**Kick-off: tracked field rover platform**

Agricultural research stations want a small tracked rover that carries their instruments between crop rows and along trial plots, by radio or on a satellite-guided route. Their own technicians will look after it with ordinary spanners. We expect to sell 20 a year.

**Work**
- Payload 40 kg. Speed 1.5 m/s, also up a firm 10° grass slope with the payload aboard.
- Short pulls of 750 N at the hitch, loaded, on firm ground.
- Average ground pressure below 10 kPa, loaded.
- The leading wheels meet 40 mm clods and the wheels behind them 20 mm stones. Both must stay within the travel of the running gear.
- At least 180 mm clear under the body, standing.
- Half an hour at full rated drive power on one charge.

**Limits**
- No more than 1,050 mm long, 950 mm wide (plot gates) and 1,050 mm high.
- No more than 120 kg empty, for the trailer ramps.
- Rain, dust and mud splash, 0 to 40 °C. No pressure washing.

**Safety**
- An emergency stop cuts the drive, and releasing it must not restart anything.
- The rover stays put on the 10° slope when power fails, yet a dead one can be pushed.

**It must fit**
- Trailers with a 50 mm ISO 1103 coupling.
- Instruments that clamp to 30 × 30 mm slotted profile, slot 8, M6.
- Two satellite antennas, 78 mm across with M6 sockets, at least 330 mm apart and above the payload.
- A 24 V system with 700 W of drive power.

**Making it**
Our shop does sheet metal and welding, with a lathe and a small mill. The press brake can't close a ring or fold a deep, narrow channel, and there is no money for moulds or casting patterns. Aim for 9,000 euros in parts and labour per rover, without the customer's instruments.

**Design reasoning**

**What the ground and the gate allow**

The mass limit is 120 kg, so with payload I must not exceed 160 kg. My tally of pieces comes to about 109 kg, though the specification carries 97 kg. I size for 150 kg loaded, or 1,470 N.

The track's width is squeezed from both sides. With 690 mm of belt on the ground, a 100 mm belt gives 1,470 / (2 × 0.100 × 0.690) = 10.7 kPa, which is too much. A 200 mm belt would make the rover 988 mm wide, too wide for the gate. A stock 136 mm rubber belt of 52 links gives 7.8 kPa at 860 mm overall.

**Where the sprocket goes**

A sprocket in the rear wheel's place would have its axle about 120 mm above the ground. The gearbox reaches 50 mm below its shaft, so about 70 mm would be left under the body. A sprocket behind the rear wheel would add some 200 mm of length and break the 1,050 mm limit. I raise it above the middle of the track, where the belt runs over it in a triangle. Gearbox and hull then sit high, and the lowest edge of the hull, at its nose, is 219 mm up. The hull stands 5.5° nose down.

The pitch radius is 96.5 mm, so 1.5 m/s needs 150 rpm. The slope takes 1,470 × sin 10° = 255 N, and I allow 5% of the weight, 74 N, for rolling. Each side has a brushed 24 V, 350 W motor on a 20:1 worm gearbox: 1.12 N m × 20 × 0.8 = 18 N m, or 187 N a track and 373 N in all. For the short pulls, a peak torque of 37 N m would give 767 N at the belts, and rolling would leave 693 N of it at the hitch, too little. So I set the driver's current limit to 42 A a motor forward, for 40 N m: 2 × 40 / 0.0965 = 829 N at the belts, and 755 N at the hitch. In reverse the limit stays at 37 N m. Brushless motors would need dearer drivers, and the cost aim decides against them.

A 20:1 worm runs back under load. Holding the slope takes 255 × 0.0965 / 2 = 12 N m a side. A spring-closed 1 N m brake on the motor gives at least 20 N m at the sprocket, and its latching hand release lets a dead rover be pushed once the lid is off.

A worm gearbox sets its motor square to the sprocket shaft. So the motors lie lengthwise along the side walls, with the battery low between the gearboxes.

I first consider hanging the sprocket on the gearbox alone. At full tow I estimate 900 N in the slack run. The two runs leave the sprocket at different angles, and their resultant is about 1.0 kN. At 127 mm from the gearbox hub that is roughly 130 N m, or 230 MPa in the shaft's 18 mm end, about the yield of stainless 303. An outer flange bearing on a folded bracket brings the moment down to about 41 N m, some 65 MPa at the key seat.

**Keeping a belt tight on moving wheels**

Rigid road wheels would lift a whole side over each stone. Four separately sprung arms a side would need eight dampers. I use three units a side: a front arm, a rear fork, and two middle bell cranks that share one pin and one damper. When one middle wheel rises, its crank presses the other down. The front middle wheel rises 23 mm before rubber buffers end the motion.

The front arm carries both idler and road wheel, and the road wheel rises 47 mm at full bump. That frees an estimated 33 mm of belt. With a plain tension screw this would all be slack, and the sprocket's teeth are only 8.5 mm high. So the screw pushes the wheel carrier through a caged spring with 20 mm of travel, which takes up about 37 mm of belt. The M12 nut sits between two slide tubes 44 mm apart, which lets in an 18 mm spanner.

The front damper spring also resists the belt's pull in reverse. At 50 N/mm and 43 mm of compression it carries 2.1 kN. With 7 mm wire on a 44 mm mean diameter, 8FD/πd³ gives about 695 MPa. Under the same load, 6 mm wire would see 1,100 MPa.

**Shapes for a brake, a welder and a lathe**

Twenty a year pays for no tooling. Arms and side frames are laser-cut S235, mostly 4 mm. The inner frame cheek and the front arm's guide plates, one of which takes the wheels' blows from the tension nut, are 6 mm. Tabs and slots locate most of the pieces for welding. Hinge bores are reamed after welding, because the heat moves them. The hull wall is a ring and the front carrier a deep U, neither of which our brake can fold, so each is two halves, butt welded.

The hull is 2 mm steel with a 3 mm aluminium lid. A 3 mm hull and a 3 mm steel lid would add more than 11 kg and use up the whole mass margin.

Ten wheels a rover makes 200 a year in three shapes. Three moulds won't pay, so I turn them from polyethylene rod. Polyethylene relaxes around a bearing, so each 6202 sits in a knurled aluminium cup. Sprockets are milled from polyethylene plate. Hinge pins are 20 mm stainless in plastic bushes that need no grease.

The payload frame is sawn 30 × 30 profile with bought cast brackets. Its masts are 125 mm long and hold the antennas 370 mm apart. Doubling them would just break the height limit.

**Power, stop circuit and leads**

A 24 V, 30 Ah lithium iron phosphate battery feeds a 60 A fuse, an isolator, a contactor and a two-channel driver. Both motors at rated load draw 38 A and the rest about 4 A, so a charge lasts 30 / 42 h = 43 minutes.

A safety relay watches both contacts of the stop button. It opens the contactor's coil, the driver's enable and the brake leads, and closes again only on a separate reset button. Leads run in two slotted ducts beside the battery. No wire crosses a suspension hinge. Two filtered fans move air past battery, driver and motors.

**Building and servicing it**

Weld, ream and coat first, then press in bushes and bearings. Panel fittings and tow ball go into the bare hull, followed by gearmotors, shafts, seals and sprockets. The side frames bolt on with four M10 screws each, then the outer bearings, which are tightened last so that the shaft centres them. The endless belt is worked on with the tensioner slack and the rear axle drawn. Electronics and battery follow. The lid closes the hull with the payload frame already on it; its two leads hang in a loop, so it can be lifted 250 mm and unplugged.

**Check against the brief**

- Size: met, 950 × 860 × 930 mm against 1,050 × 950 × 1,050.
- Mass: met on my tally of about 109 kg against 120; the first rover must be weighed.
- Payload 40 kg: met in the frame's rails, since 400 N in the middle of one gives under 30 MPa and they yield at about 170; the lid under them is to be tested.
- Ground pressure: met, 7.8 kPa average against 10.
- Speed and slope: met, 373 N against 329 N, if rolling on firm grass takes no more than the 5% I allow, which must be measured.
- Tow: not shown. 755 N at the hitch when loaded is only 5 N over, on guessed rolling and gearbox losses; both must be measured, and a shortfall needs a larger gearbox. So does a maker who won't allow 40 N m, since the pull is then missed by about 8%, with 693 N. Grip is to be tested, since this needs a friction factor of about 0.5. So is the 60 A fuse, since the pull draws nearly 90 A.
- Clods and stones: 47 mm at the front and 23 mm at the front middle wheel, from the design stance. Loaded, the clods are missed, because the payload may take 10 mm of the front travel and leave 37 mm. The springs must be worked out anew to hold the design stance with 40 kg aboard; the empty rover will then stand higher, and the belt's take-up, with only 37 − 33 = 4 mm to spare, must be checked from there. Both are still to be tested loaded, and I estimate that a 20 mm stone uses 7.8° of the cranks' 8.5°.
- Clearance: met, 219 mm against 180; an estimated 10 mm less with payload.
- Running time: met with a new, warm battery, 43 minutes. Half an hour takes 21 Ah, which its maker must confirm for 0 °C and for an aged one.
- Antennas: met, 370 mm apart and 162 mm above the top rails, if instruments stay below that. Hitch, profile and 24 V supply: met, with a 50 mm ISO 1103 ball, slot 8 for M6, and 2 × 350 = 700 W.
- Holding on the slope: met, 20 N m against 12. Pushing a dead rover: missed with instruments aboard, until its brakes can be freed from outside the hull. The force of that push, the stop circuit, and weather and temperature: to be tested.
- Service: spanners and hexagon keys do for routine work, but the dampers' collars need a hook spanner, to be supplied, and new bearings and bushes need a press.
- Radio and satellite steering: to be tested.
- Cost: not costed; this must be done before release. Turned wheels, brushed motors, six dampers and the absence of moulds serve it.

Some weak spots stay open. Reversing at peak torque leaves an estimated 150 N in the slack run, and friction in the slide may leave 4 mm of slack; the belt's hold on the teeth must be tested. A loaded turn on the spot in soil asks about 24 N m, above rated torque, so it can last only seconds, and the driver must limit it. A loaded hit on a 55 mm step at 1 m/s or more may yield the toe of the upper slide tube's weld, so that joint must be strengthened. The gravest is that the brake releases lie under the lid, which lifts with the payload frame on it. With 40 kg of instruments aboard that lift can injure someone, and releases left latched let the rover roll away, so a handle outside the hull must free both brakes in place of the latches, and only while it is held. The pull and stroke that the two brakes need, and the way of the cables from the handle to them, have still to be worked out. For any other work under the lid, the instruments must come off first.

The model that follows doesn't yet have the new springs, the outside brake handle or the stronger slide joint. All must be in it before I release it for building.

design.py (build123d, millimetres) builds the pieces and their assembly, and ends with product, the parts list, where each made piece names the folder of its shop programs. Its other words: bodies: what moves as one, the first standing still; joins: how the copies of a body hold; joints: a tree, each at 0 in the pose drawn; stops: copies that meet at the end of a range; loops: pins that close a linkage; couples: gears, screws, belts and cables; followers: pushed along until they touch; rolls: how it runs on the floor; springs: their two ends; cables: drawn only; order: each copy with the way it comes from, and how far; show: about six seconds of the product at work; along: threaded on before the wire is fixed; bends: pressed aside as the other moves; carries: the load of its use; yearly: how many are made in a year; spec: the ratings, loads, sizes and flows of such a product; drives: what moves each axis; tools: tool points with their payload. Part 1 of 4:

FILE: design.py
"""Tracked field rover. x runs rearward, y to the rover's right, z up. Sizes are square to the hull, which stands nose down on its springs."""

import math
from collections import defaultdict
from functools import partial
from math import acos, atan2, cos, degrees, dist, hypot, radians, sin, tan

from build123d import *


# ---------------------------------------------------------------- sizes
SHEET, SHEET_BEND = 2, 2  # hull sheet and its inner bend radius
PLATE, PLATE_BEND = 4, 4  # running gear plate and its inner bend radius
CLEAR = {3: 3.4, 4: 4.5, 5: 5.5, 6: 6.6, 8: 9, 10: 11, 12: 13.5, 16: 17.5}  # clearance holes, ISO 273
PITCH = {3: 0.5, 4: 0.7, 5: 0.8, 6: 1, 8: 1.25, 10: 1.5, 12: 1.75}
LEAD_IN = 0.5

# Hull
HULL_FRONT, HULL_REAR, HULL_HALF = -395, 265, 260
CORNER_X, CORNER_Y, CORNER_R = 72, 110, 8  # the cut corners, and the outer radius of the wall's bends
FLOOR_Z, LID_Z, LID = 280, 500, 3  # the lid is aluminium
NOSE_X, NOSE_ANGLE, NOSE_R = -231, 25, 9  # where the lid bends down, how far, and its outer radius there
OVERHANG = 12
FOAM, GASKET = 3, 2  # gaskets as cut, and squeezed: the lid then sits on the rivet nuts' heads
UNDER_LID = LID + GASKET
FLANGE_WIDTH = 30
LID_BOLTS = [(-192, 243), (-21, 243), (150, 243), (220, 194), (249, 101)]  # each on both sides
NOSE_BOLTS = [(-274, 243), (-354, 194), (-383, 105)]
RIVET_NUT_HOLE, CLINCH_HOLE = 7, 8.75
CROSS_MEMBER, CROSS_WALL, CROSS_SPREAD = 30, 2, 115
WALL_GUSSET, WALL_GUSSET_SPREAD, HITCH_GUSSET, HITCH_GUSSET_Y = (70, 44), 124, 58, 67
LAMP_Y, LAMP_Z, LAMP_CUT, LAMP_BOLTS = 73, 352, (76, 74), (112, 34)
LAMP_BEZEL = [(-65, 24, 6), (-41, 48, 6), (41, 48, 6), (65, 24, 6)]
VENTS = {"left": (127, 391), "right": (-270, 335)}  # air comes in by the battery and leaves past driver and motors
GUARD, FILTER_D, FILTER, FILTER_SEAT = 5, 61, 2, 1
HITCH_Z, HITCH_BOLTS, HITCH_FLANGE = 318, 90, 12  # two-bolt tow ball flange
BALL_D, BALL_OUT, BALL_UP = 50, 62, 81  # ISO 1103 coupling ball
RADIO_BASE, LID_GLAND, GLAND_HOLE = (214, -146), (136, -87), 15.4
PANEL_PLAY = 0.3
# Panel fittings: piece, thread, wall, y on the rear wall, z
PANEL = [("Charging socket", 22, "rear", -107, 452), ("Key switch", 16, "rear", -106, 407), ("Stop button", 16, "rear", -110, 368),
         ("Push button", 22, "rear", 65, 449), ("Mode button", 16, "rear", 105, 453), ("Lamp button", 22, "rear", 104, 417),
         ("Capped socket", 22, "rear", 55, 408), ("Toggle switch", 12, "rear", 102, 385), ("Pilot lamp", 12, "rear", 93, 348),
         ("Capped socket", 22, "left corner", 0, 447), ("Isolator", 22, "left corner", 0, 406), ("Push button", 22, "left corner", 0, 357),
         ("Palm button", 22, "right corner", 0, 430)]
PANEL_DEPTH = 34  # of the fittings, from the wall's outer face

# Running gear: places are (x, z); lateral sizes count from the middle of a track
TRACK_Y, TRACK_HALF, BELT, TREAD, LINKS = 360, 68, 9, 7, 52
WINDOW, LUG_IN, LUG_OUT, LUG_HEIGHT, CHEVRON_AT, WHISKER = (22, 21), 12, 23, 18, 40, 6
REAR_R, FRONT_R, MIDDLE_R, SPROCKET_R, TEETH = 105, 65, 46, 92, 14
MIDDLE_X, HINGE_SPREAD, HINGE_Z = 6, 174, 187
SPROCKET, MIDDLE_HINGE = (MIDDLE_X, 384), (MIDDLE_X, 161)
FRONT_HINGE, REAR_HINGE = (MIDDLE_X - HINGE_SPREAD, HINGE_Z), (MIDDLE_X + HINGE_SPREAD, HINGE_Z)
REAR_AXLE_X, MIDDLE_REAR_X, MIDDLE_FRONT_X = 339, 146, -152
STANCE = 5.5
FRAME_HALF, FRAME_TOP = 60, 331  # between the side frame's cheeks; its top face
INNER_PLATE = 6  # the inner cheek bends under the track's side loads
FORK_HALF, CRANK_HALF, INNER_CRANK_HALF, ROOT_HALF = 54, 48, 31, 38  # between the cheeks of each arm
TAB, WEB, TAB_PLAY = 14, 30, 0.3
TOP_TAB, TOP_TAB_SPREAD = 30, 120  # locate the side frame's top in the inner cheek
RIB_DEPTH, RIB_END, RIB_TAPER = 14, 6, 26  # under the side frame's top; its ends taper to clear a socket on the eye bolts
MOUNT_SPREAD, MOUNT_Z, MOUNT_D, MOUNT_EAR = 145, (298, 336), 30, 18  # bosses between hull and side frame
MOUNT_SPIGOT, MOUNT_THREAD, MOUNT_DRILL = 16, 26, 31
MOUNT_LENGTH = TRACK_Y - FRAME_HALF - INNER_PLATE - HULL_HALF
PIN_D, PIN_PLAY, AXLE_D, AXLE_PLAY, HEAD = 20, 0.05, 15, 0.02, 4
AXLE_HOLE, DRAW = AXLE_D + 0.4, 1  # with room for powder; how far pins and axles stop short, so that their end screws clamp
END_THREAD, END_DRILL, END_WASHER = 17, 22, 4  # depths of the M8 holes in pins and axles, and the washer over them
BUSH_D, BUSH_LENGTH, BUSH_FLANGE, END_PLAY, BOSS_D = 23, 15, 1.5, 0.5, 32
BOSS_HALF = FRAME_HALF - BUSH_FLANGE - END_PLAY
INNER_BOSS_HALF = CRANK_HALF + PLATE - BUSH_LENGTH - BUSH_FLANGE - END_PLAY
HINGE_SPACER = FRAME_HALF - CRANK_HALF - PLATE - BUSH_FLANGE - END_PLAY
BEARING_D, BEARING_W, BEARING_RING, BEARING_SUNK, WHEEL_SPACER, WHEEL_GROOVE = 35, 11, 21, 3, 5, 25  # 6202-2RS
CUP_D, CUP_FLOOR, CUP_GRIP, BEARING_GRIP = 40, 2, 0.1, 0.02  # each bearing sits in an aluminium cup, N7
WHEEL_FLOAT = 0.25  # under each cup: at 55 deg C the polyethylene has grown by 0.2 toward it
FORK_PLAY, WHEEL_HUB, MIDDLE_DISC = 0.15, 23, 36  # the middle wheels' discs rise between the cheeks of the front arm
REAR_DISH = (50, 88, 8)  # radii and depth of the ring in each face of a rear wheel
FRONT_TILT = 18  # of the tensioner's slide; front arm sizes are (along it, above it) from the hinge
IDLER, ROAD_WHEEL = (240, 42), (160, -104)
ROOT_GUIDE, ROOT_FRONT, ROOT_HEIGHT, CARRIER_BACK = 22, 80, 44, 115
ROOT_BRIDGE, ROOT_TAB_AT = 6, 6  # the plate under the front damper, and how far behind the eye its lugs' tabs lie
ROOT_HORN, ROOT_KEEL = 16, 53  # half the width of the guide plates' tops, and their depth
GUIDE_PLATE = 6  # a blow on the front wheels comes through the tension nut onto the front one
CARRIER_RIB_AT, CARRIER_RIB, CARRIER_RIB_END = -40, 22, 12  # under the yoke; its depth between the road wheel's discs, and over them
SLIDE_TUBE, SLIDE_WALL, SLIDE_SPREAD, SLIDE_PLAY, SLIDE_TAIL = 20, 2, 32, 0.35, -4  # 44 between the tubes takes an 18 mm spanner
SHOE_LENGTH, SHOE_SOLE, SHOE_EAR, SHOE_PLAY = 12, 3, 3, 0.2
THIN_NUT, COLLAR_NUT, TENSION_SCREW, TENSION_HEAD = 6, 18, 80, 7.5  # M12
TAKE_UP, YOKE, YOKE_SCREW, YOKE_THREAD, YOKE_DRILL = 20, 10, 5, 18, 21  # 20 of slide is 37 of belt; the front arm's full bump frees 33
SLACKEN, REACH, STOP_PIN, STOP_PIN_LENGTH = CARRIER_BACK - ROOT_FRONT - COLLAR_NUT - THIN_NUT, 24, 5, 28  # the carrier's travel, back and forward
LUG_REACH, LUG_BASE, LUG_TAB, EYE_WIDTH, EYE_PLAY = 22, 24, 8, 14, 0.3
LUG_SPREAD = EYE_WIDTH + 2 * EYE_PLAY + PLATE
LEVER_EYE, FORK_EYE, ROOT_EYE = (62.5, 87), (88, 61), (68, ROOT_HEIGHT + LUG_REACH)  # from each arm's hinge
CRANK_WEB_AT, JOG_AT = 106, 100  # webs, along the cranks' lower legs
FRONT_BRIDGE = 6  # the plate that carries the middle damper across the wider, front crank
ROCKING, BUFFER_SQUEEZE = (-17, 8.5), 1.5  # of the pair of cranks: the front wheel rises 23; rubber takes the last degrees each way
BUFFER_D, BUFFER, BUFFER_SPREAD, STOP_BAR, STOP_WIDTH = 20, 15, 36, 6, 24
# Dampers: length between the eyes, bump, droop, barrel
FRONT_DAMPER, MIDDLE_DAMPER, REAR_DAMPER = (125, 24, 18, 35), (2 * LEVER_EYE[0], 26, 7, 24), (150, 32, 4, 24)
COLLAR_AT, COLLAR, SEAT = 15, 6, 17
SEAT_RIM = 25  # the largest spring seat that clears the side frame's top
# Springs: wire, outside, active coils, free length. As it stands there are 550 N in each belt
FRONT_SPRING = (7, 51, 5.8, 106)
MIDDLE_SPRING = (4.5, 35, 7, 95)  # 21 N/mm, 170 N
REAR_SPRING = (5, 36, 7, 117)  # 31 N/mm, 150 N: the full tow load leaves 10 of its bump
TAKE_UP_SPRING, TAKE_UP_FITTED = (5, 42, 7.5, 120), 60  # 17 N/mm, 1010 N: the belt just holds it on its stop

# Drive
SHAFT_D, SHAFT_END_D, KEY, KEY_LENGTH, KEY_SEAT, KEY_ROOM = 20, 18, 6, 32, 3.5, 2.8  # DIN 6885 keys
KEY_SEAT_W = KEY - 0.02  # P9: the key is tapped in
SPROCKET_W, TOOTH_HEIGHT, HUB_SPIGOT, HUB_FLANGE, HUB_BOSS, HUB_BOSS_R, HUB_BOLT_R, HUB_BOLTS = 18, 8.5, 36, 10, 20, 21, 28, 6
SPROCKET_BORE = HUB_SPIGOT + 0.1
GEARBOX_HALF, GEARBOX_HUB_HALF, GEARBOX_BOLT_R, GEARBOX_SPIGOT, WORM_AT, RATIO = 35.5, 39, 37.5, 60, 40, 20  # size 040
GEARBOX_SPACER, SPACER_SPIGOT, SEAL_PILOT, SEAL_PILOT_LENGTH, SEAL_FLANGE, SEAL_BOSS, SEAL_D, SEAL_W = 25, 50, 40, 10, 6, 12, 35, 7
GEARBOX_Y = HULL_HALF - SHEET - PLATE - GEARBOX_SPACER - GEARBOX_HALF
SHAFT_SHOULDER, SHAFT_IN, SHAFT_OUT = GEARBOX_Y + GEARBOX_HUB_HALF, GEARBOX_Y - GEARBOX_HUB_HALF + 1, TRACK_Y + 63
SHAFT_KEYS, SHAFT_THREAD, SHAFT_DRILL = (GEARBOX_Y, TRACK_Y - 20), 16, 20
MOTOR_FRONT, MOTOR_BACK, BRAKE_BACK, ENCODER_BACK, BRAKE_D = -70, -235, -264, -285, 56
POST, BRACKET_HALF, BRACKET_BOLTS, BRACKET_BOLT_AT, UNIT_BOLTS, UNIT_FLANGE, INSERT_SCREW = 8, 58, 102, 39, 71, 8, -19

# Battery and electronics
BATTERY, BATTERY_POLES, STRAP_WIDTH = (195, 165, 170), (120, -55), 40
PAD, PAD_SQUEEZED, PAD_SPREAD, TRAY_LENGTH = (25, 6), 4, 110, 160
BATTERY_Z = FLOOR_Z + 2 * SHEET + PAD_SQUEEZED
DECK_X, DECK_SIZE, DECK, DECK_POST, DECK_BOLTS = -229, (202, 270), 5, 15, (182, 254)
DECK_Z = FLOOR_Z + SHEET + DECK_POST + DECK
# Units on the electronics plate: place, size of the case, spread of the two screws
UNITS = {"Computer": ((-283, -60), (80, 90, 42), (0, 102)), "Motor driver": ((-178, 20), (70, 76, 26), (0, 88)),
         "Contactor": ((-178, -70), (44, 44, 48), (56, 0)), "Main fuse": ((-182, -116), (44, 20, 20), (56, 0)),
         "Radio": ((-229, 20), (26, 60, 18), (0, 72)), "Charge fuse": ((-229, -70), (20, 44, 20), (0, 56)),
         "Safety relay": ((-190, 86), (100, 22.5, 91), (112, 0))}
UNIT_FOOT, SOCKET, SOCKET_DEPTH, SIGNAL_SOCKET, POWER_SOCKET = 3, 6, 4, 8, 13
# The keyed sockets on top of each unit, from its middle
SOCKETS = {
    "Computer": {"supply": (30, 36), "radio": (18, 36), "status": (6, 36), "mode": (-6, 36), "rear data": (-18, 36), "toggle": (-30, 36),
                 "driver": (30, 22), "palm": (-14, 22), "corner data": (30, 8), "corner button": (18, 8), "receiver": (2, 14, POWER_SOCKET)},
    "Motor driver": {"plus": (-10, -28, POWER_SOCKET), "minus": (12, 28, POWER_SOCKET), "return": (-12, 30), "data": (0, -8), "enable": (26, 28), "brakes": (12, 10),
                     "left plus": (-30, -14), "left minus": (-20, -14), "right plus": (-30, 14), "right minus": (-20, 14), "left encoder": (26, -14), "right encoder": (26, 10)},
    "Contactor": {"in": (10, -6, POWER_SOCKET), "out": (-10, -6, POWER_SOCKET), "tap": (-14, 14), "coil": (2, 14), "mirror": (14, 14)},
    "Main fuse": {"in": (-14, 0, POWER_SOCKET), "tap": (0, 0), "out": (14, 0, POWER_SOCKET)},
    "Radio": {"supply": (0, 0), "data": (0, -20), "antenna": (0, 20)},
    "Charge fuse": {"in": (0, -14), "out": (0, 14)},
    "Safety relay": {"status": (-42, -6), "left brake": (-28, -6), "key": (-14, -6), "stop 1": (0, -6), "stop 2": (14, -6), "stop 3": (28, -6), "stop 4": (42, -6),
                     "supply": (-42, 6), "right brake": (-30, 6), "brakes": (-8, 6), "coil": (6, 6), "mirror": (19, 6), "enable": (32, 6), "reset": (44, 6)}}
DUCT, DUCT_WALL, DUCT_Y = (254, 40, 80), 2, 115
BOARD_AT, BOARD_SIZE, BOARD, BOARD_POST, BOARD_BOLTS, PLUG_HEIGHT = (-283, 65), (70, 100), 1.6, 8, (62, 92), 12
BOARD_PORTS = {"supply": (28, -32), "computer": (28, -16), "inlet fan": (28, 0), "safety": (28, 16), "outlet fan": (28, 32),
               "5 V": (-28, -32), "lamps": (-28, -16), "lamp switch": (-28, 16), "pilot": (-28, 32)}

# Payload frame: 30 x 30 profile, slot 8
PROFILE, SLOT, LIP, CORE_HOLE, CORNER_HOLE, CAP = 30, 8.2, 2.1, 6.8, 3.4, 3
CAGE_X, CAGE_LENGTH, CAGE_WIDTH, CAGE_HEIGHT = -15, 430, 400, 270
SIDE_RAIL, CROSS_RAIL, CAGE_POST, MAST = CAGE_LENGTH - 2 * CAP, CAGE_WIDTH - 2 * PROFILE, CAGE_HEIGHT - 2 * PROFILE, 125
FRONT_RAIL_Z, INNER_RAILS, HOLD_DOWN_Y, HOLD_DOWN = 675, (-78, 54), 105, 8
ANGLE_LEG, ANGLE_WIDTH, ANGLE_WALL, ANGLE_HOLE = 35, 28, 4, 20
ADAPTER_HEIGHT, ADAPTER_TAB, ADAPTER_SCREWS, ANTENNA_D, ANTENNA_HEIGHT = 37, 3, (-9, -24), 78, 23
BOX_X, BOX, BOX_WALL, BOX_GLAND_Z, BOX_BOLT_Y, BOX_LID_SCREWS = -13, (160, 106, 55), 3, 27, 25, 142
BOX_RIM, BOX_LUG, BOX_STOP, BOX_SKIRT, BOX_GASKET, INSERT_HOLE = BOX[2] - GASKET, (16, 16, 10), 7.5, 6, 6, (4, 6)
RECEIVER, RECEIVER_BOLTS, RECEIVER_BOSS, USB_HOLE, GROMMET_HOLE = (56, 50, 28), 66, 7, (22, 17), 12

UP, DOWN = (Align.CENTER, Align.CENTER, Align.MIN), (Align.CENTER, Align.CENTER, Align.MAX)
X, Y, Z = Vector(1, 0, 0), Vector(0, 1, 0), Vector(0, 0, 1)
SIDES = {"left": -1, "right": 1}


# ---------------------------------------------------------------- outlines
def polar(radius, angle, centre=(0, 0)):
    return centre[0] + radius * cos(radians(angle)), centre[1] + radius * sin(radians(angle))


def seen_from(origin, point):
    return point[0] - origin[0], point[1] - origin[1]


def heading(vector):
    return degrees(atan2(vector[1], vector[0]))


def normals(circles):
    """For each circle (x, y, r), the outward normal of the tangent that leads anticlockwise to the next."""
    return [heading(seen_from(a, b)) - degrees(acos(round((a[2] - b[2]) / dist(a[:2], b[:2]), 12))) for a, b in zip(circles, circles[1:] + circles[:1])]


def wrapped(circles):
    """The outline that wraps circles (x, y, r) anticlockwise; r is 0 at a sharp corner and negative in a hollow."""
    leaving = normals(circles)
    with BuildSketch() as sketch:
        with BuildLine():
            for k, (x, y, r) in enumerate(circles):
                arriving, following = leaving[k - 1], circles[(k + 1) % len(circles)]
                turn = (leaving[k] - arriving) % 360 if r > 0 else -((arriving - leaving[k]) % 360)
                if r:
                    ThreePointArc(*(polar(r, arriving + turn * part, (x, y)) for part in (0, 0.5, 1)))
                start, end = polar(r, leaving[k], (x, y)), polar(following[2], leaving[k], following)
                if dist(start, end) > 1e-5:
                    Line(start, end)
        make_face()
    return sketch.sketch


def rounded(corners):
    """A polygon of corners (x, y) or (x, y, radius)."""
    if sum(a[0] * b[1] - a[1] * b[0] for a, b in zip(corners, corners[1:] + corners[:1])) < 0:
        corners = corners[::-1]
    circles = []
    for before, here, after in zip(corners[-1:] + corners[:-1], corners, corners[1:] + corners[:1]):
        arriving = heading(seen_from(before, here))
        turn = (heading(seen_from(here, after)) - arriving + 180) % 360 - 180
        r = (here[2] if len(here) > 2 else 0) * (1 if turn > 0 else -1)
        circles.append((*polar(r / cos(radians(turn / 2)), arriving + turn / 2 + 90, here), r))
    return wrapped(circles)


def both_sides(half):
    """Corners of a shape that is symmetric about the x axis."""
    return half + [(p[0], -p[1], *p[2:]) for p in half[::-1]]


def strip(points, thickness, radius):
    """The section of a sheet that is bent along a middle line, with one inner radius."""
    ways = [heading(seen_from(a, b)) for a, b in zip(points, points[1:])]
    left, right = [], []
    for point, arriving, leaving in zip(points, ways[:1] + ways, ways + ways[-1:]):
        turn = (leaving - arriving + 180) % 360 - 180
        for edge, hand in ((left, 1), (right, -1)):
            corner = polar(hand * thickness / 2 / cos(radians(turn / 2)), arriving + turn / 2 + 90, point)
            edge.append((*corner, 0 if not turn else radius if turn * hand > 0 else radius + thickness))
    return rounded(right + left[::-1])


def sector(centre, inner, outer, start, end):
    """The section of one bend."""
    with BuildSketch() as sketch:
        with BuildLine():
            for r in (inner, outer):
                ThreePointArc(*(polar(r, a, centre) for a in (start, (start + end) / 2, end)))
            for a in (start, end):
                Line(polar(inner, a, centre), polar(outer, a, centre))
        make_face()
    return sketch.sketch


def half_section(points):
    """(radius, z) or (radius, z, fillet) points, to be revolved about z."""
    return Plane.XZ * rounded(points)


def grid(spread, centre=(0, 0)):
    """Four points on a rectangle, or two if one of its sides is 0."""
    return sorted({(centre[0] + i * spread[0] / 2, centre[1] + j * spread[1] / 2) for i in (-1, 1) for j in (-1, 1)})


def paired(points):
    return [(x, side * y) for x, y in points for side in (-1, 1)]


def at(point, axis, across=None):
    """A place whose z points along axis, and whose x along across."""
    return Location(Plane(origin=point, z_dir=axis, x_dir=across))


# ---------------------------------------------------------------- hull
def hull_corners(inset):
    """The four corners of the hull's right half, front to rear, that far inside the wall's outer face."""
    slant = atan2(CORNER_Y, CORNER_X)
    end_y = HULL_HALF - CORNER_Y - inset * tan(radians(45) - slant / 2)
    cut = CORNER_X + inset * tan(slant / 2)
    return [(HULL_FRONT + inset, end_y), (HULL_FRONT + cut, HULL_HALF - inset), (HULL_REAR - cut, HULL_HALF - inset), (HULL_REAR - inset, end_y)]


def top_plane(depth):
    return Plane.XY.offset(LID_Z - depth)


def nose_plane(depth):
    x, z = polar(NOSE_R - depth, 90 + NOSE_ANGLE, (NOSE_X, LID_Z - NOSE_R))
    return Plane(origin=(x, 0, z), x_dir=X.rotate(Axis.Y, -NOSE_ANGLE), z_dir=Z.rotate(Axis.Y, -NOSE_ANGLE))


def down_nose(x, depth=0):
    """Where x lies along the nose's slope."""
    return (x - nose_plane(depth).origin.X) / cos(radians(NOSE_ANGLE))


def top_outline(inset, radius=0, lap=0):
    return rounded(both_sides([(NOSE_X - lap, HULL_HALF - inset), *((x, y, radius) for x, y in hull_corners(inset)[2:])]))


def nose_outline(inset, depth, radius=0, lap=0):
    return rounded(both_sides([*((down_nose(x, depth), y, radius) for x, y in hull_corners(inset)[:2]), (lap, HULL_HALF - inset)]))


def nose_bend(depth, thickness=SHEET):
    return Plane.XZ * sector((NOSE_X, LID_Z - NOSE_R), NOSE_R - depth - thickness, NOSE_R - depth, 90, 90 + NOSE_ANGLE)


TOP_HOLES = paired(LID_BOLTS)
NOSE_HOLES = paired([(down_nose(x), y) for x, y in NOSE_BOLTS])
HOLD_DOWNS = paired([(x, HOLD_DOWN_Y) for x in INNER_RAILS])
MOUNTS = [(MIDDLE_X + way * MOUNT_SPREAD, z) for way in (-1, 1) for z in MOUNT_Z]
GEARBOX_BOLTS = [polar(GEARBOX_BOLT_R, 45 + 90 * k) for k in range(4)]
HOUSING_HOLES = [(GEARBOX_BOLTS[::2], 11), (GEARBOX_BOLTS[1::2], CLEAR[6])]  # two screws hold the gearbox alone, their heads sunk in the seal housing


def on_wall(wall, along, z):
    """A place on the hull's outer face: z points out, y up. along is y on the end walls and x on the sides."""
    side = SIDES.get(wall.split()[0], 0)
    if wall.endswith("corner"):
        point, out = (HULL_REAR - CORNER_X / 2, side * (HULL_HALF - CORNER_Y / 2), z), Vector(CORNER_Y, side * CORNER_X, 0).normalized()
    elif side:
        point, out = (along, side * HULL_HALF, z), Y * side
    else:
        point, out = ((HULL_REAR, along, z), X) if wall == "rear" else ((HULL_FRONT, along, z), -X)
    return at(point, out, Z.cross(out))


def wall_height(x):
    nose = nose_plane(UNDER_LID).origin
    return min(LID_Z - UNDER_LID, nose.Z + (x - nose.X) * tan(radians(NOSE_ANGLE)))


def make_hull_floor():
    with BuildPart() as floor:
        with BuildSketch():
            add(rounded(both_sides([(x, y, CORNER_R - SHEET) for x, y in hull_corners(SHEET)])))
            with Locations(grid(DECK_BOLTS, (DECK_X, 0))):  # electronics plate
                Circle(CLEAR[4] / 2, mode=Mode.SUBTRACT)
        extrude(amount=SHEET)
    return floor.part


def hull_wall(name):  # the brake can't close a whole ring, so two halves are butt welded and dressed
    """Half of the wall, from the middle of the front to the middle of the rear: five panels and four bends."""
    side = SIDES[name]
    path = [(HULL_FRONT, 0), *((x, -y) for x, y in hull_corners(0)), (HULL_REAR, 0)]
    ways = [heading(seen_from(a, b)) for a, b in zip(path, path[1:])]
    setback = [0, *(CORNER_R * tan(radians(b - a) / 2) for a, b in zip(ways, ways[1:])), 0]
    height = [wall_height(x) - FLOOR_Z for x, _ in path]
    with BuildPart() as wall:
        for k, way in enumerate(ways):
            start, end = setback[k], dist(path[k], path[k + 1]) - setback[k + 1]
            kink = [(NOSE_X - path[k][0], height[k + 1])] if path[k][0] < NOSE_X < path[k + 1][0] else []
            with BuildSketch(Plane(origin=(*path[k], FLOOR_Z), x_dir=(*polar(1, way), 0), z_dir=(*polar(1, way - 90), 0))):
                Polygon((start, 0), (end, 0), (end, height[k + 1]), *kink, (start, height[k]), align=None)
            extrude(amount=-SHEET)
            if k:
                centre = polar(CORNER_R, way + 90, polar(start, way, path[k]))
                with BuildSketch(Plane.XY.offset(FLOOR_Z)):
                    add(sector(centre, CORNER_R - SHEET, CORNER_R, ways[k - 1] - 90, way - 90))
                extrude(amount=height[k])
        if side > 0:
            mirror(about=Plane.XZ, mode=Mode.REPLACE)
        holes = [(on_wall(name, *SPROCKET), SEAL_PILOT + 1), (on_wall(name, *VENTS[name]), FAN_BORE), (on_wall("rear", side * HITCH_BOLTS / 2, HITCH_Z), CLEAR[16])]
        holes += [(on_wall(name, *SPROCKET) * Pos(p), CLEAR[6]) for p in GEARBOX_BOLTS]
        holes += [(on_wall(name, *p), CLEAR[10]) for p in MOUNTS]
        holes += [(on_wall(name, *p), CLEAR[4]) for p in grid((FAN_P, FAN_P), VENTS[name])]
        holes += [(on_wall("front", *p), CLEAR[4]) for p in grid(LAMP_BOLTS, (side * LAMP_Y, LAMP_Z))]
        holes += [(on_wall(where, y, z), d + PANEL_PLAY) for _, d, where, y, z in PANEL if y * side > 0 or where.startswith(name)]
        for place, d in holes:
            with Locations(place):
                Cylinder(d / 2, 3 * SHEET, mode=Mode.SUBTRACT)
        with BuildSketch(Plane(on_wall("front", side * LAMP_Y, LAMP_Z))):
            RectangleRounded(*LAMP_CUT, 4)
        extrude(amount=-SHEET, mode=Mode.SUBTRACT)
    return wall.part


def make_left_wall():
    return hull_wall("left")


def make_right_wall():
    return hull_wall("right")


def make_lid():
    with BuildPart() as lid:
        with BuildSketch(top_plane(0)):
            add(top_outline(-OVERHANG, 2))
            for places, d in ((TOP_HOLES, CLEAR[5]), (HOLD_DOWNS, CLINCH_HOLE), ([RADIO_BASE], 12 + PANEL_PLAY), ([LID_GLAND], GLAND_HOLE)):
                with Locations(places):
                    Circle(d / 2, mode=Mode.SUBTRACT)
        extrude(amount=-LID)
        extrude(nose_bend(0, LID), HULL_HALF + OVERHANG, both=True)
        with BuildSketch(nose_plane(0)):
            add(nose_outline(-OVERHANG, 0, 2))
            with Locations(NOSE_HOLES):
                Circle(CLEAR[5] / 2, mode=Mode.SUBTRACT)
        extrude(amount=-LID)
    return lid.part


def rim(nose, hole, lap=0):
    """The band that flange and gasket cover, on the level part of the lid or on its nose; it laps so far onto the bend."""
    with BuildSketch() as band:
        for inset, mode in ((SHEET, Mode.ADD), (SHEET + FLANGE_WIDTH, Mode.SUBTRACT)):
            add(nose_outline(inset, UNDER_LID, CORNER_R, lap) if nose else top_outline(inset, CORNER_R, lap), mode=mode)
        with Locations(NOSE_HOLES if nose else TOP_HOLES):
            Circle(hole / 2, mode=Mode.SUBTRACT)
    return band.sketch


def make_lid_flange():
    depth = UNDER_LID
    with BuildPart() as flange:
        extrude(nose_bend(depth), HULL_HALF - SHEET, both=True)
        extrude(nose_bend(depth), HULL_HALF - SHEET - FLANGE_WIDTH, both=True, mode=Mode.SUBTRACT)
        for plane, nose in ((top_plane(depth), False), (nose_plane(depth), True)):
            with BuildSketch(plane):
                add(rim(nose, RIVET_NUT_HOLE))
            extrude(amount=-SHEET)
    return flange.part


def gasket(nose):
    with BuildPart() as foam:
        with BuildSketch():
            add(rim(nose, 11, 1.5))  # the two gaskets butt over the bend
        extrude(amount=FOAM)
    return foam.part


def make_top_gasket():
    return gasket(False)


def make_nose_gasket():
    return gasket(True)


def make_lamp_gasket():
    with BuildPart() as foam:
        with BuildSketch():
            add(rounded(both_sides(LAMP_BEZEL)))
            RectangleRounded(*LAMP_CUT, 4, mode=Mode.SUBTRACT)
            with Locations(grid(LAMP_BOLTS)):
                Circle(CLEAR[4] / 2, mode=Mode.SUBTRACT)
        extrude(amount=FOAM)
    return foam.part


def make_filter_mat():  # keeps spray and chaff out of the vents
    with BuildPart() as mat:
        with BuildSketch():
            Circle(FILTER_D / 2)
        extrude(amount=FILTER)
    return mat.part


def make_wall_doubler():  # carries gearbox and side frame
    bottom, top, half = FLOOR_Z + SHEET - SPROCKET[1], MOUNT_Z[1] + 18 - SPROCKET[1], MOUNT_SPREAD + 20
    with BuildPart() as doubler:
        with BuildSketch():
            add(wrapped([(half, bottom, 0), (half - 8, top - 8, 8), (64, top + 10, -10), (0, 0, 52), (-64, top + 10, -10), (8 - half, top - 8, 8), (-half, bottom, 0)]))
            for places, d in (([(0, 0)], SPACER_SPIGOT + TAB_PLAY), (GEARBOX_BOLTS, CLEAR[6]), ([seen_from(SPROCKET, p) for p in MOUNTS], CLEAR[10])):
                with Locations(places):
                    Circle(d / 2, mode=Mode.SUBTRACT)
        extrude(amount=PLATE / 2, both=True)
    return doubler.part


def make_hitch_plate():
    bottom = FLOOR_Z + SHEET - HITCH_Z
    with BuildPart() as plate:
        with BuildSketch():
            add(rounded([(-75, bottom), (75, bottom), (75, 28, 8), (-75, 28, 8)]))
            with Locations(grid((HITCH_BOLTS, 0))):
                Circle(CLEAR[16] / 2, mode=Mode.SUBTRACT)
        extrude(amount=PLATE)
    return plate.part


def gusset(length, high, low):
    with BuildPart() as rib:
        with BuildSketch():
            Polygon((0, 0), (length, 0), (length, low), (8, high), (0, high), align=None)
        extrude(amount=PLATE / 2, both=True)
    return rib.part


def make_wall_gusset():  # leads the side frame's upper bolts into the cross member
    return gusset(*WALL_GUSSET, 6)


def make_hitch_gusset():  # leads the tow ball's pull into the rear cross member
    return gusset(HULL_REAR - SHEET - PLATE - MIDDLE_X - CROSS_SPREAD - CROSS_MEMBER / 2, HITCH_GUSSET, CROSS_MEMBER - 2 * CROSS_WALL)


MEMBER_NUTS = (-DUCT_Y, 0, DUCT_Y)  # for the cable ducts and the battery strap


def make_cross_member():
    with BuildPart() as member:
        with BuildSketch(Plane.XZ):
            RectangleRounded(CROSS_MEMBER, CROSS_MEMBER, 2 * CROSS_WALL)
            RectangleRounded(CROSS_MEMBER - 2 * CROSS_WALL, CROSS_MEMBER - 2 * CROSS_WALL, CROSS_WALL, mode=Mode.SUBTRACT)
        extrude(amount=HULL_HALF - SHEET - PLATE, both=True)
        with Locations([(0, y) for y in MEMBER_NUTS]):
            Cylinder(RIVET_NUT_HOLE / 2, CROSS_MEMBER, align=UP, mode=Mode.SUBTRACT)
    return member.part


def make_battery_tray():
    half = BATTERY[1] / 2 + SHEET_BEND + SHEET / 2
    with BuildPart() as tray:
        with BuildSketch(Plane.YZ):
            add(strip([(-half, 28), (-half, SHEET / 2), (half, SHEET / 2), (half, 28)], SHEET, SHEET_BEND))
        extrude(amount=TRAY_LENGTH / 2, both=True)
    return tray.part


def make_battery_pad():  # takes up the battery's tolerance, and presses it against the strap
    with BuildPart() as pad:
        Box(TRAY_LENGTH, *PAD, align=UP)
    return pad.part


STRAP_FOOT_Z = FLOOR_Z + SHEET + CROSS_MEMBER + GASKET  # on the rivet nuts' heads


def make_battery_strap():
    leg, top = BATTERY[0] / 2 + SHEET_BEND + SHEET / 2, BATTERY_Z + BATTERY[2] - STRAP_FOOT_Z + SHEET / 2
    half = [(CROSS_SPREAD + 10, SHEET / 2), (leg, SHEET / 2), (leg, top)]
    with BuildPart() as strap:
        with BuildSketch(Plane.XZ):
            add(strip(half + [(-x, z) for x, z in half[::-1]], SHEET, SHEET_BEND))
        extrude(amount=STRAP_WIDTH / 2, both=True)
        with Locations(grid((2 * CROSS_SPREAD, 0))):
            Cylinder(CLEAR[5] / 2, SHEET, align=UP, mode=Mode.SUBTRACT)
    return strap.part


UNIT_SCREWS = [p for place, _, spread in UNITS.values() for p in grid(spread, place)]


def make_electronics_plate():
    with BuildPart() as plate:
        with BuildSketch():
            with Locations((DECK_X, 0)):
                RectangleRounded(*DECK_SIZE, 6)
            for places, d in ((grid(DECK_BOLTS, (DECK_X, 0)), CLEAR[4]), (grid(BOARD_BOLTS, BOARD_AT), CLEAR[3]), (UNIT_SCREWS, 4)):
                with Locations(places):
                    Circle(d / 2, mode=Mode.SUBTRACT)
        extrude(amount=-DECK)
    return plate.part


def make_distribution_board():  # fuse, 5 V converter and lamp switch
    with BuildPart() as board:
        with BuildSketch():
            Rectangle(*BOARD_SIZE)
            with Locations(grid(BOARD_BOLTS)):
                Circle(1.6, mode=Mode.SUBTRACT)
        extrude(amount=BOARD)
    return board.part


# ---------------------------------------------------------------- side frame: drawn from the middle hinge, y up
def on_front_arm(point):
    """(x, z) of a point of the front arm."""
    return polar(point[1], 90 - FRONT_TILT, polar(point[0], 180 - FRONT_TILT, FRONT_HINGE))


def on_belt(x, radius):
    """The axle of a wheel that stands on the same floor as the front road wheel."""
    return x, ROAD_AXLE[1] + (radius - FRONT_R) / cos(radians(STANCE)) - (x - ROAD_AXLE[0]) * tan(radians(STANCE))


def frame_eye(arm_eye, length, way):
    """Where a damper of that length meets its lugs under the side frame's top."""
    z = FRAME_TOP - PLATE - LUG_REACH
    return arm_eye[0] + way * (length ** 2 - (z - arm_eye[1]) ** 2) ** 0.5, z


ROAD_AXLE = on_front_arm(ROAD_WHEEL)
MIDDLE_FRONT_AXLE, MIDDLE_REAR_AXLE, REAR_AXLE = on_belt(MIDDLE_FRONT_X, MIDDLE_R), on_belt(MIDDLE_REAR_X, MIDDLE_R), on_belt(REAR_AXLE_X, REAR_R)
FOOTING = polar(FRONT_R + BELT + TREAD, -90 - STANCE, ROAD_AXLE)  # a point of the floor
STANDING = Pos(0, 0, -polar(hypot(*FOOTING), heading(FOOTING) + STANCE)[1]) * Rot(0, -STANCE, 0)
FRONT_LOW_EYE, REAR_LOW_EYE = on_front_arm(ROOT_EYE), (REAR_HINGE[0] + FORK_EYE[0], REAR_HINGE[1] + FORK_EYE[1])
FRONT_TOP_EYE, REAR_TOP_EYE = frame_eye(FRONT_LOW_EYE, FRONT_DAMPER[0], 1), frame_eye(REAR_LOW_EYE, REAR_DAMPER[0], -1)
HINGES = [seen_from(MIDDLE_HINGE, p) for p in (FRONT_HINGE, MIDDLE_HINGE, REAR_HINGE)]
BRACKET_NUTS = grid((BRACKET_BOLTS, 0), (0, BRACKET_BOLT_AT - FRAME_HALF - PLATE))
FRAME_BELLY = [(*HINGES[0], 33), (-110, -157, -150), (0, 0, 38), (110, -157, -150), (*HINGES[2], 33)]
FRAME_WINDOW = [(-104, 44, 10), (0, -360, -398), (104, 44, 10), (0, 108, 30)]
FRONT_LEG, REAR_LEG = seen_from(MIDDLE_HINGE, MIDDLE_FRONT_AXLE), seen_from(MIDDLE_HINGE, MIDDLE_REAR_AXLE)
LUG_SLOT = (LUG_TAB + TAB_PLAY, PLATE + TAB_PLAY)
TOP_TABS = grid((TOP_TAB_SPREAD, 0))


def over_leg(way, hand, along, above):
    """A place over a crank's leg that points that way, and the direction away from the leg; hand is -1 at the front."""
    return polar(above, way + hand * 90, polar(along, way)), way + hand * 90


# Each stop lies square over the striker of its crank when the rubber first touches
CRANK_STOPS = [over_leg(heading(leg) + hand * (turn - BUFFER_SQUEEZE), hand, along, WEB / 2 + PLATE + BUFFER + STOP_BAR / 2)
               for leg, hand, turn, along in ((FRONT_LEG, -1, ROCKING[1], CRANK_WEB_AT), (REAR_LEG, 1, -ROCKING[0], JOG_AT))]


def outer_cheek(side):
    """The cheek and the top that is folded from it; its outer face lies on z = 0."""
    top, outer = FRAME_TOP - MIDDLE_HINGE[1], PLATE + PLATE_BEND
    front, rear, width = -99, 120, 2 * FRAME_HALF + PLATE
    with BuildPart() as cheek:
        with BuildSketch():
            add(wrapped([*FRAME_BELLY, (97, 129, -3), (rear, top - outer - 4, 0), (rear, top - outer, 0), (front, top - outer, 0), (-92, 149, -4), (-90, 126, -4)]))
            add(wrapped(FRAME_WINDOW), mode=Mode.SUBTRACT)
            with Locations(HINGES):
                Circle(PIN_D / 2, mode=Mode.SUBTRACT)
        extrude(amount=-PLATE)
        with BuildSketch(Plane.YZ.offset(front)):
            add(sector((top - outer, -outer), PLATE_BEND, outer, 0, 90))
        extrude(amount=rear - front)
        with BuildSketch(Plane.XZ.offset(-top)):
            horn = MOUNT_SPREAD + 12  # the top reaches out to the mounting bosses
            add(rounded([(front, -outer), (rear, -outer), (rear + 20, -outer - 6, 16), (rear + 20, 50 - width, 20), (horn, 14 - width, 8), (horn, -width),
                         (-horn, -width), (-horn, 14 - width, 8), (front - 24, 50 - width, 20), (front - 24, -outer - 8, 16)]))
            with Locations([(x, -width) for x, _ in TOP_TABS]):
                Rectangle(TOP_TAB, 2 * (INNER_PLATE - 1))
            with Locations([p for x, _ in (FRONT_TOP_EYE, REAR_TOP_EYE) for p in grid((0, LUG_SPREAD), (x - MIDDLE_X, -FRAME_HALF - PLATE))]):
                Rectangle(*LUG_SLOT, mode=Mode.SUBTRACT)
            with Locations((0, -FRAME_HALF - PLATE)):  # the sprocket dips through
                RectangleRounded(180, SPROCKET_W + 6, 4, mode=Mode.SUBTRACT)
            with Locations(BRACKET_NUTS):
                Circle(CLINCH_HOLE / 2, mode=Mode.SUBTRACT)
        extrude(amount=PLATE)
        if side > 0:
            mirror(about=Plane.XY, mode=Mode.REPLACE)
    return cheek.part


def make_left_outer_cheek():
    return outer_cheek(-1)


def make_right_outer_cheek():
    return outer_cheek(1)


def make_inner_cheek():
    low, high = (z - MIDDLE_HINGE[1] for z in MOUNT_Z)
    ear = [(186, 86, -26), (MOUNT_SPREAD, low, MOUNT_EAR), (MOUNT_SPREAD, high, MOUNT_EAR), (90, 222, -42)]
    with BuildPart() as cheek:
        with BuildSketch():
            add(wrapped([*FRAME_BELLY, *ear, *((-x, y, r) for x, y, r in ear[::-1])]))
            add(wrapped(FRAME_WINDOW), mode=Mode.SUBTRACT)
            key_holes = [seen_from(MIDDLE_HINGE, p) for p in (FRONT_TOP_EYE, REAR_TOP_EYE)]
            for places, d in ((HINGES, AXLE_HOLE), (key_holes, 18), ([seen_from(MIDDLE_HINGE, p) for p in MOUNTS], MOUNT_SPIGOT + TAB_PLAY)):
                with Locations(places):
                    Circle(d / 2, mode=Mode.SUBTRACT)
            with Locations([(x, FRAME_TOP - PLATE / 2 - MIDDLE_HINGE[1]) for x, _ in TOP_TABS]):
                Rectangle(TOP_TAB + TAB_PLAY, PLATE + TAB_PLAY, mode=Mode.SUBTRACT)
            for place, normal in CRANK_STOPS:
                with Locations(place):
                    Rectangle(STOP_BAR + TAB_PLAY, TAB + TAB_PLAY, rotation=normal, mode=Mode.SUBTRACT)
        extrude(amount=INNER_PLATE / 2, both=True)
    return cheek.part


def sleeve(outside, bore, length, lead=LEAD_IN):
    """A turned sleeve about its middle, with a lead-in at each edge."""
    r, b, h = outside / 2, bore / 2, length / 2
    with BuildPart() as part:
        revolve(half_section(both_sides([(b, h - lead), (b + lead, h), (r - lead, h), (r, h - lead)])), Axis.Z)
    return part.part


def make_mounting_boss():  # its spigot stands in the inner cheek; tapped M10 from the hull's side
    r, spigot, tip = MOUNT_D / 2, MOUNT_SPIGOT / 2, 1 - INNER_PLATE
    with BuildPart() as boss:
        revolve(half_section([(0, tip), (spigot - LEAD_IN, tip), (spigot, tip + LEAD_IN), (spigot, 0), (r, 0), (r, MOUNT_LENGTH - LEAD_IN),
                              (r - LEAD_IN, MOUNT_LENGTH), (0, MOUNT_LENGTH)]), Axis.Z)
        with Locations((0, 0, MOUNT_LENGTH)):
            Cylinder(5, MOUNT_THREAD, align=DOWN, mode=Mode.SUBTRACT)
            Cylinder(4.25, MOUNT_DRILL, align=DOWN, mode=Mode.SUBTRACT)
    return boss.part


def make_crank_stop():  # its two buffers keep a middle wheel off the hinge above it; it also sets the cheeks apart for welding
    with BuildPart() as bar:
        with BuildSketch():
            Rectangle(2 * FRAME_HALF, STOP_WIDTH)
            with Locations((FRAME_HALF, 0)):
                Rectangle(2 * (INNER_PLATE - 1), TAB)
            with Locations(grid((BUFFER_SPREAD, 0))):
                Circle(3, mode=Mode.SUBTRACT)
        extrude(amount=STOP_BAR / 2, both=True)
    return bar.part


def lug(reach, tab_at=0):
    """Drawn from its eye; a tab locates it in the plate that it stands on."""
    with BuildPart() as part:
        with BuildSketch():
            add(wrapped([(-LUG_BASE / 2, -reach, 0), (LUG_BASE / 2, -reach, 0), (0, 0, 11)]))
            with Locations((tab_at, -reach)):
                Rectangle(LUG_TAB, 2 * (PLATE - 1))
            Circle(4.2, mode=Mode.SUBTRACT)
        extrude(amount=PLATE / 2, both=True)
    return part.part


def make_damper_lug():
    return lug(LUG_REACH)


def make_frame_rib():  # one on each side of the sprocket's slot, from the front damper's lug to the rear one's; it takes their moments off the top
    half = (REAR_TOP_EYE[0] - FRONT_TOP_EYE[0] + LUG_BASE) / 2
    end = [(half, 0), (half, -RIB_END), (half - RIB_TAPER, -RIB_DEPTH)]
    return arm_plate(rounded(end + [(-x, y) for x, y in end[::-1]]))


def make_root_lug():
    return lug(LUG_REACH - ROOT_BRIDGE, ROOT_TAB_AT)


def make_bearing_bracket():
    """Drawn from the shaft's axis, with its outer face on z = 0."""
    outer = PLATE + PLATE_BEND
    foot = FRAME_TOP + POST - SPROCKET[1]
    with BuildPart() as bracket:
        with BuildSketch():
            add(wrapped([(BRACKET_HALF, foot + outer, 0), (BRACKET_HALF - 10, 0, 10), (0, 0, 36), (10 - BRACKET_HALF, 0, 10), (-BRACKET_HALF, foot + outer, 0)]))
            Circle(25, mode=Mode.SUBTRACT)  # the bearing unit may shift 1.5 each way, to find the shaft
            with Locations(grid((UNIT_BOLTS, 0))):
                Circle(CLEAR[8] / 2, mode=Mode.SUBTRACT)
        extrude(amount=-PLATE)
        extrude(Plane.YZ * sector((foot + outer, -outer), PLATE_BEND, outer, 90, 180), BRACKET_HALF, both=True)
        with BuildSketch(Plane.XZ.offset(-foot)):
            add(rounded([(-BRACKET_HALF, -outer), (-BRACKET_HALF, -33, 4), (BRACKET_HALF, -33, 4), (BRACKET_HALF, -outer)]))
            with Locations(grid((BRACKET_BOLTS, 0), (0, BRACKET_BOLT_AT - FRAME_HALF))):
                Circle(CLEAR[6] / 2, mode=Mode.SUBTRACT)
        extrude(amount=-PLATE)
    return bracket.part


def make_bracket_post():
    return sleeve(14, CLEAR[6], POST)


# ---------------------------------------------------------------- arms: each drawn from its hinge
FORK_AXLE = seen_from(REAR_HINGE, REAR_AXLE)
BRIDGE_FACE = LEVER_EYE[0] + LUG_REACH
FRONT_BRIDGE_X, REAR_BRIDGE_X = -BRIDGE_FACE - FRONT_BRIDGE / 2, BRIDGE_FACE + PLATE / 2


def lever_tip(bridge):
    """The end of a crank's lever, round a bridge of that thickness."""
    x = BRIDGE_FACE + bridge - 4
    return [(x, LEVER_EYE[1] - 9, 9), (x, LEVER_EYE[1] + 9, 9), (*LEVER_EYE, 19)]


def arm_plate(outline, holes=(), slots=(), window=None, thickness=PLATE):
    """A flat piece about its middle plane: holes are (place, diameter), slots (place, angle, the web's thickness) take the tabs of webs."""
    with BuildPart() as plate:
        with BuildSketch():
            add(outline)
            if window:
                add(window, mode=Mode.SUBTRACT)
            for place, d in holes:
                with Locations(place):
                    Circle(d / 2, mode=Mode.SUBTRACT)
            for place, angle, width in slots:
                with Locations(place):
                    Rectangle(width + TAB_PLAY, TAB + TAB_PLAY, rotation=angle, mode=Mode.SUBTRACT)
        extrude(amount=thickness / 2, both=True)
    return plate.part


def tabbed(half, height):
    """Corners of one end of a web, whose tab stops 1 short of the cheek's face."""
    tip = half + PLATE - 1
    return [(half, -height / 2), (half, -TAB / 2), (tip, -TAB / 2), (tip, TAB / 2), (half, TAB / 2), (half, height / 2)]

def web(half, lugs=False, striker=False, thickness=PLATE):
    """Spans between two cheeks; it may have slots for a pair of lugs, or a tab on top for a striker."""
    end = tabbed(half, WEB)
    with BuildPart() as plate:
        with BuildSketch():
            add(rounded(end + [(-x, -y) for x, y in end]))
            if lugs:
                with Locations(grid((LUG_SPREAD, 0))):
                    Rectangle(*LUG_SLOT[::-1], mode=Mode.SUBTRACT)
            if striker:
                with Locations((0, WEB / 2)):
                    Rectangle(TAB, 2 * (PLATE - 1))
        extrude(amount=thickness / 2, both=True)
    return plate.part


BOSS_HOLE = ((0, 0), BOSS_D + TAB_PLAY)


def make_fork_cheek():
    outline = wrapped([(0, 0, 34), (0, -233, -195), (*FORK_AXLE, 24), (85, 24, 25), (-6, 29, 20)])
    return arm_plate(outline, [BOSS_HOLE, (FORK_AXLE, AXLE_HOLE)], window=rounded([(53, 22, 4), (90, 30, 6), (126, -39, 3), (57, -8, 4)]))


def make_fork_web():
    level = FORK_EYE[1] - LUG_REACH - PLATE / 2
    with BuildPart() as cover:
        with BuildSketch():
            add(strip([(FORK_EYE[0] + LUG_BASE / 2 + 2, level), (-10, level), polar(30, 240, (-10, level))], PLATE, PLATE_BEND))
        extrude(amount=FORK_HALF, both=True)
        with BuildSketch(Plane.XZ.offset(-level)):  # mud falls through beside the damper
            with Locations(grid((0, 64), (48, 0))):
                RectangleRounded(44, 24, 5)
            with Locations(grid((0, LUG_SPREAD), (FORK_EYE[0], 0))):
                Rectangle(*LUG_SLOT)
        extrude(amount=PLATE, both=True, mode=Mode.SUBTRACT)
    return cover.part


def make_front_crank_cheek():
    tip = [(-x, y, r) for x, y, r in lever_tip(FRONT_BRIDGE)[::-1]]
    outline = wrapped([(0, 0, 30), *tip, (-78, 22, -28), (*FRONT_LEG, 18)])
    holes = [BOSS_HOLE, (FRONT_LEG, AXLE_HOLE), ((-LEVER_EYE[0], LEVER_EYE[1]), 18)]
    return arm_plate(outline, holes, [((FRONT_BRIDGE_X, LEVER_EYE[1]), 0, FRONT_BRIDGE), (polar(CRANK_WEB_AT, heading(FRONT_LEG)), heading(FRONT_LEG), PLATE)])


def make_rear_crank_cheek():
    way = heading(REAR_LEG)
    end = [(*polar(hand * WEB / 2, way + 90, polar(JOG_AT - PLATE / 2, way)), 0) for hand in (-1, 1)]
    outline = wrapped([(0, 0, 28), *end, (74, 20, -26), *lever_tip(PLATE)])
    return arm_plate(outline, [BOSS_HOLE, (LEVER_EYE, 18)], [((REAR_BRIDGE_X, LEVER_EYE[1]), 0, PLATE)])


def make_rear_crank_tip():
    """Drawn with x along the leg."""
    reach = hypot(*REAR_LEG)
    return arm_plate(wrapped([(JOG_AT - 17, 21, 4), (JOG_AT - 17, -21, 4), (reach, 0, 20)]), [((reach, 0), AXLE_HOLE)], [((JOG_AT, 0), 0, PLATE)])


def make_crank_web():
    return web(CRANK_HALF, striker=True)


def make_front_crank_bridge():
    return web(CRANK_HALF, lugs=True, thickness=FRONT_BRIDGE)


def make_rear_crank_bridge():
    return web(INNER_CRANK_HALF, lugs=True)


def make_striker():  # lies on a crank's web and meets the buffers
    half = (BUFFER_SPREAD + STOP_WIDTH) / 2
    return arm_plate(rounded(both_sides([(-half, STOP_WIDTH / 2, 3), (half, STOP_WIDTH / 2, 3)])), slots=[((0, 0), 90, PLATE)])


ROOT_PLATES = (ROOT_GUIDE + GUIDE_PLATE / 2, ROOT_FRONT - GUIDE_PLATE / 2)
SHOE_AT = SLIDE_TUBE / 2 + SHOE_PLAY  # from the middle of its tube
# Shoes: plate, tube (1 is the upper) and side of the tube (1 is above). The wheels press both tubes up in the front plate and down in the rear one,
# so both have a shoe there and share the load; the outer shoes opposite hold the carrier when the belt is off
SHOES = [(u, tube, side) for u, pressing in zip(ROOT_PLATES, (-1, 1)) for tube in (-1, 1) for side in (-1, 1) if side in (tube, pressing)]


def make_root_cheek():
    corner, top = ROOT_FRONT + 1, ROOT_HEIGHT - 5
    outline = wrapped([(0, 0, 20), (58, 12 - ROOT_HEIGHT, 12), (corner, -top, 5), (corner, top, 5), (0, ROOT_HEIGHT - 18, 18)])
    return arm_plate(outline, [BOSS_HOLE], [((u, 0), 0, GUIDE_PLATE) for u in ROOT_PLATES])


def make_root_plate():  # guides the slide tubes on their shoes
    top = ROOT_HEIGHT + ROOT_BRIDGE
    end = [(ROOT_HORN - 2, -ROOT_KEEL), (ROOT_HALF, -14), *tabbed(ROOT_HALF, 2 * ROOT_HEIGHT)[1:], (ROOT_HORN, ROOT_HEIGHT), (ROOT_HORN, top)]
    with BuildSketch() as guides:
        with Locations(grid((0, 2 * SLIDE_SPREAD))):
            Rectangle(SLIDE_TUBE + 2 * SLIDE_PLAY, 2 * (SHOE_AT + SHOE_SOLE))
    return arm_plate(rounded(end + [(-x, y) for x, y in end[::-1]]), [((0, 0), CLEAR[12])], window=guides.sketch, thickness=GUIDE_PLATE)


def make_guide_shoe():  # straddles the edge of a root plate's window, where its tube shuts it in
    with BuildPart() as shoe:
        Box(SHOE_LENGTH, SLIDE_TUBE, SHOE_SOLE + SHOE_EAR, align=UP)
        with Locations((0, 0, SHOE_SOLE)):
            Box(GUIDE_PLATE + TAB_PLAY, SLIDE_TUBE, SHOE_EAR, align=UP, mode=Mode.SUBTRACT)
    return shoe.part


def make_root_bridge():
    """Drawn from under the damper's eye. It lies on both cheeks and on the front plate, whose horn takes the lugs' front ends."""
    with BuildPart() as bridge:
        with BuildSketch():
            with Locations((LUG_BASE / 2, 0)):
                Rectangle(LUG_BASE + 3, 2 * ROOT_HALF + PLATE, align=(Align.MAX, Align.CENTER))
            with Locations(grid((0, LUG_SPREAD), (-ROOT_TAB_AT, 0))):
                Rectangle(*LUG_SLOT, mode=Mode.SUBTRACT)
            with Locations((LUG_BASE / 2, 0)):
                Rectangle(GUIDE_PLATE + SHOE_LENGTH + 1, 2 * ROOT_HORN + TAB_PLAY, mode=Mode.SUBTRACT)
        extrude(amount=ROOT_BRIDGE)
    return bridge.part


CARRIER_TOP, CARRIER_BOTTOM = 46, -48


def carrier_half(side):  # a U too deep for the brake, so two halves are butt welded and dressed
    back, leg, bend_end = CARRIER_BACK + PLATE / 2, FORK_HALF + PLATE / 2, CARRIER_BACK + PLATE + PLATE_BEND
    with BuildPart() as carrier:
        with BuildSketch(Plane.XZ):
            add(strip([(300, side * leg), (back, side * leg), (back, 0)], PLATE, PLATE_BEND))
        extrude(amount=150, both=True)
        with BuildSketch():
            add(wrapped([(CARRIER_BACK, CARRIER_BOTTOM, 0), (bend_end + 16, CARRIER_BOTTOM - 9, -9), (*ROAD_WHEEL, 26), (330, -100, -130), (*IDLER, 30),
                         (193, 50, -16), (160, CARRIER_TOP - 10, 10), (CARRIER_BACK, CARRIER_TOP, 0)]))
            with Locations(IDLER, ROAD_WHEEL):
                Circle(AXLE_HOLE / 2, mode=Mode.SUBTRACT)
        extrude(amount=FORK_HALF + PLATE, both=True, mode=Mode.INTERSECT)
        with Locations(at((back, 0, 0), X)):
            Cylinder(CLEAR[12] / 2, PLATE, mode=Mode.SUBTRACT)
        with Locations([at((back, w, 0), X) for w in (-SLIDE_SPREAD, SLIDE_SPREAD)]):  # for the yoke
            Cylinder(CLEAR[YOKE_SCREW] / 2, PLATE, mode=Mode.SUBTRACT)
    return carrier.part


def make_left_carrier_half():
    return carrier_half(-1)


def make_right_carrier_half():
    return carrier_half(1)


def make_carrier_gusset():
    back = CARRIER_BACK + PLATE
    return arm_plate(rounded(both_sides([(back, FORK_HALF, PLATE_BEND), (160, FORK_HALF), (160, FORK_HALF - 5), (back + 14, FORK_HALF - 10, 26)])))


def make_carrier_rib():  # stiffens the back's lower edge against blows on the road wheel; welded from below, clear of the yoke
    back = CARRIER_BACK + PLATE
    end = back + CARRIER_RIB_END
    return arm_plate(rounded(both_sides([(back, FORK_HALF, PLATE_BEND), (end, FORK_HALF), (end, WHEEL_GROOVE, 20), (back + CARRIER_RIB, YOKE / 2, 10)])))


YOKE_FOOT = CARRIER_BACK + PLATE
SEAT_FACE = YOKE_FOOT + TAKE_UP + YOKE
STOP_PIN_AT = ROOT_FRONT - GUIDE_PLATE - REACH - STOP_PIN / 2


def make_spring_yoke():  # cages the take-up spring between the idler's discs; its tongue guides the spring and stops on the screw's head
    inner, outer, nose, tongue = SLIDE_SPREAD - YOKE / 2, SLIDE_SPREAD + YOKE / 2, SEAT_FACE + TAKE_UP_FITTED, 12
    with BuildPart() as yoke:
        with BuildSketch():
            add(rounded(both_sides([(SEAT_FACE + TENSION_HEAD, tongue, 3), (nose, tongue, 2), (nose, inner, 5), (YOKE_FOOT, inner), (YOKE_FOOT, outer),
                                    (nose + 2, outer, 8), (nose + 14, 19, 8)])))
        extrude(amount=YOKE / 2, both=True)
        with Locations([at((YOKE_FOOT, w, 0), X) for w in (-SLIDE_SPREAD, SLIDE_SPREAD)]):
            Cylinder(YOKE_SCREW / 2, YOKE_THREAD, align=UP, mode=Mode.SUBTRACT)
            Cylinder(2.1, YOKE_DRILL, align=UP, mode=Mode.SUBTRACT)
    return yoke.part


def make_spring_seat():  # tight under the tension screw's head; the yoke's legs keep it from turning
    with BuildPart() as seat:
        with BuildSketch():
            add(wrapped([(0, 0, 22), (11, SLIDE_SPREAD, 3), (-11, SLIDE_SPREAD, 3), (0, 0, 22), (-11, -SLIDE_SPREAD, 3), (11, -SLIDE_SPREAD, 3)]))
            with Locations(grid((0, 2 * SLIDE_SPREAD))):
                Rectangle(YOKE + 2 * SLIDE_PLAY, YOKE + 2 * SLIDE_PLAY, mode=Mode.SUBTRACT)
            Circle(6, mode=Mode.SUBTRACT)
        extrude(amount=-YOKE)
    return seat.part


def make_slide_tube():
    with BuildPart() as tube:
        with BuildSketch(Plane.YZ.offset(SLIDE_TAIL)):
            RectangleRounded(SLIDE_TUBE, SLIDE_TUBE, 2 * SLIDE_WALL)
            RectangleRounded(SLIDE_TUBE - 2 * SLIDE_WALL, SLIDE_TUBE - 2 * SLIDE_WALL, SLIDE_WALL, mode=Mode.SUBTRACT)
        extrude(amount=CARRIER_BACK - SLIDE_TAIL)
        with Locations(at((STOP_PIN_AT, 0, 0), Y)):  # stop pin
            Cylinder(STOP_PIN / 2, SLIDE_TUBE, mode=Mode.SUBTRACT)
    return tube.part


def make_hinge_boss():
    return sleeve(BOSS_D, BUSH_D, 2 * BOSS_HALF)


def make_inner_boss():
    return sleeve(BOSS_D, BUSH_D, 2 * INNER_BOSS_HALF)


def make_crank_boss():
    return sleeve(BOSS_D, BUSH_D, BUSH_LENGTH)


def make_hinge_spacer():
    return sleeve(38, PIN_D + 0.2, HINGE_SPACER)


def headed_pin(head_d, steps):
    """A pin with a flat head on z = 0 and two spanner flats; steps are (diameter, end) down the shank; M8 in its tip."""
    edge, length = [(0, HEAD), (head_d / 2 - LEAD_IN, HEAD), (head_d / 2, HEAD - LEAD_IN), (head_d / 2, 0)], 0
    for d, end in steps:
        edge += [(d / 2, -length), (d / 2, LEAD_IN - end), (d / 2 - LEAD_IN, -end)]
        length = end
    with BuildPart() as pin:
        revolve(half_section([*edge, (0, -length)]), Axis.Z)
        with Locations(grid((head_d + 2, 0))):
            Box(4, head_d, HEAD, align=UP, mode=Mode.SUBTRACT)
        with Locations((0, 0, -length)):
            Cylinder(4, END_THREAD, align=UP, mode=Mode.SUBTRACT)
            Cylinder(3.4, END_DRILL, align=UP, mode=Mode.SUBTRACT)
    return pin.part


def make_hinge_pin():  # the end screw draws its shoulder against the inner cheek, so the arms stay free
    return headed_pin(32, [(PIN_D - PIN_PLAY, 2 * FRAME_HALF + PLATE), (AXLE_D, 2 * FRAME_HALF + PLATE + INNER_PLATE - DRAW)])
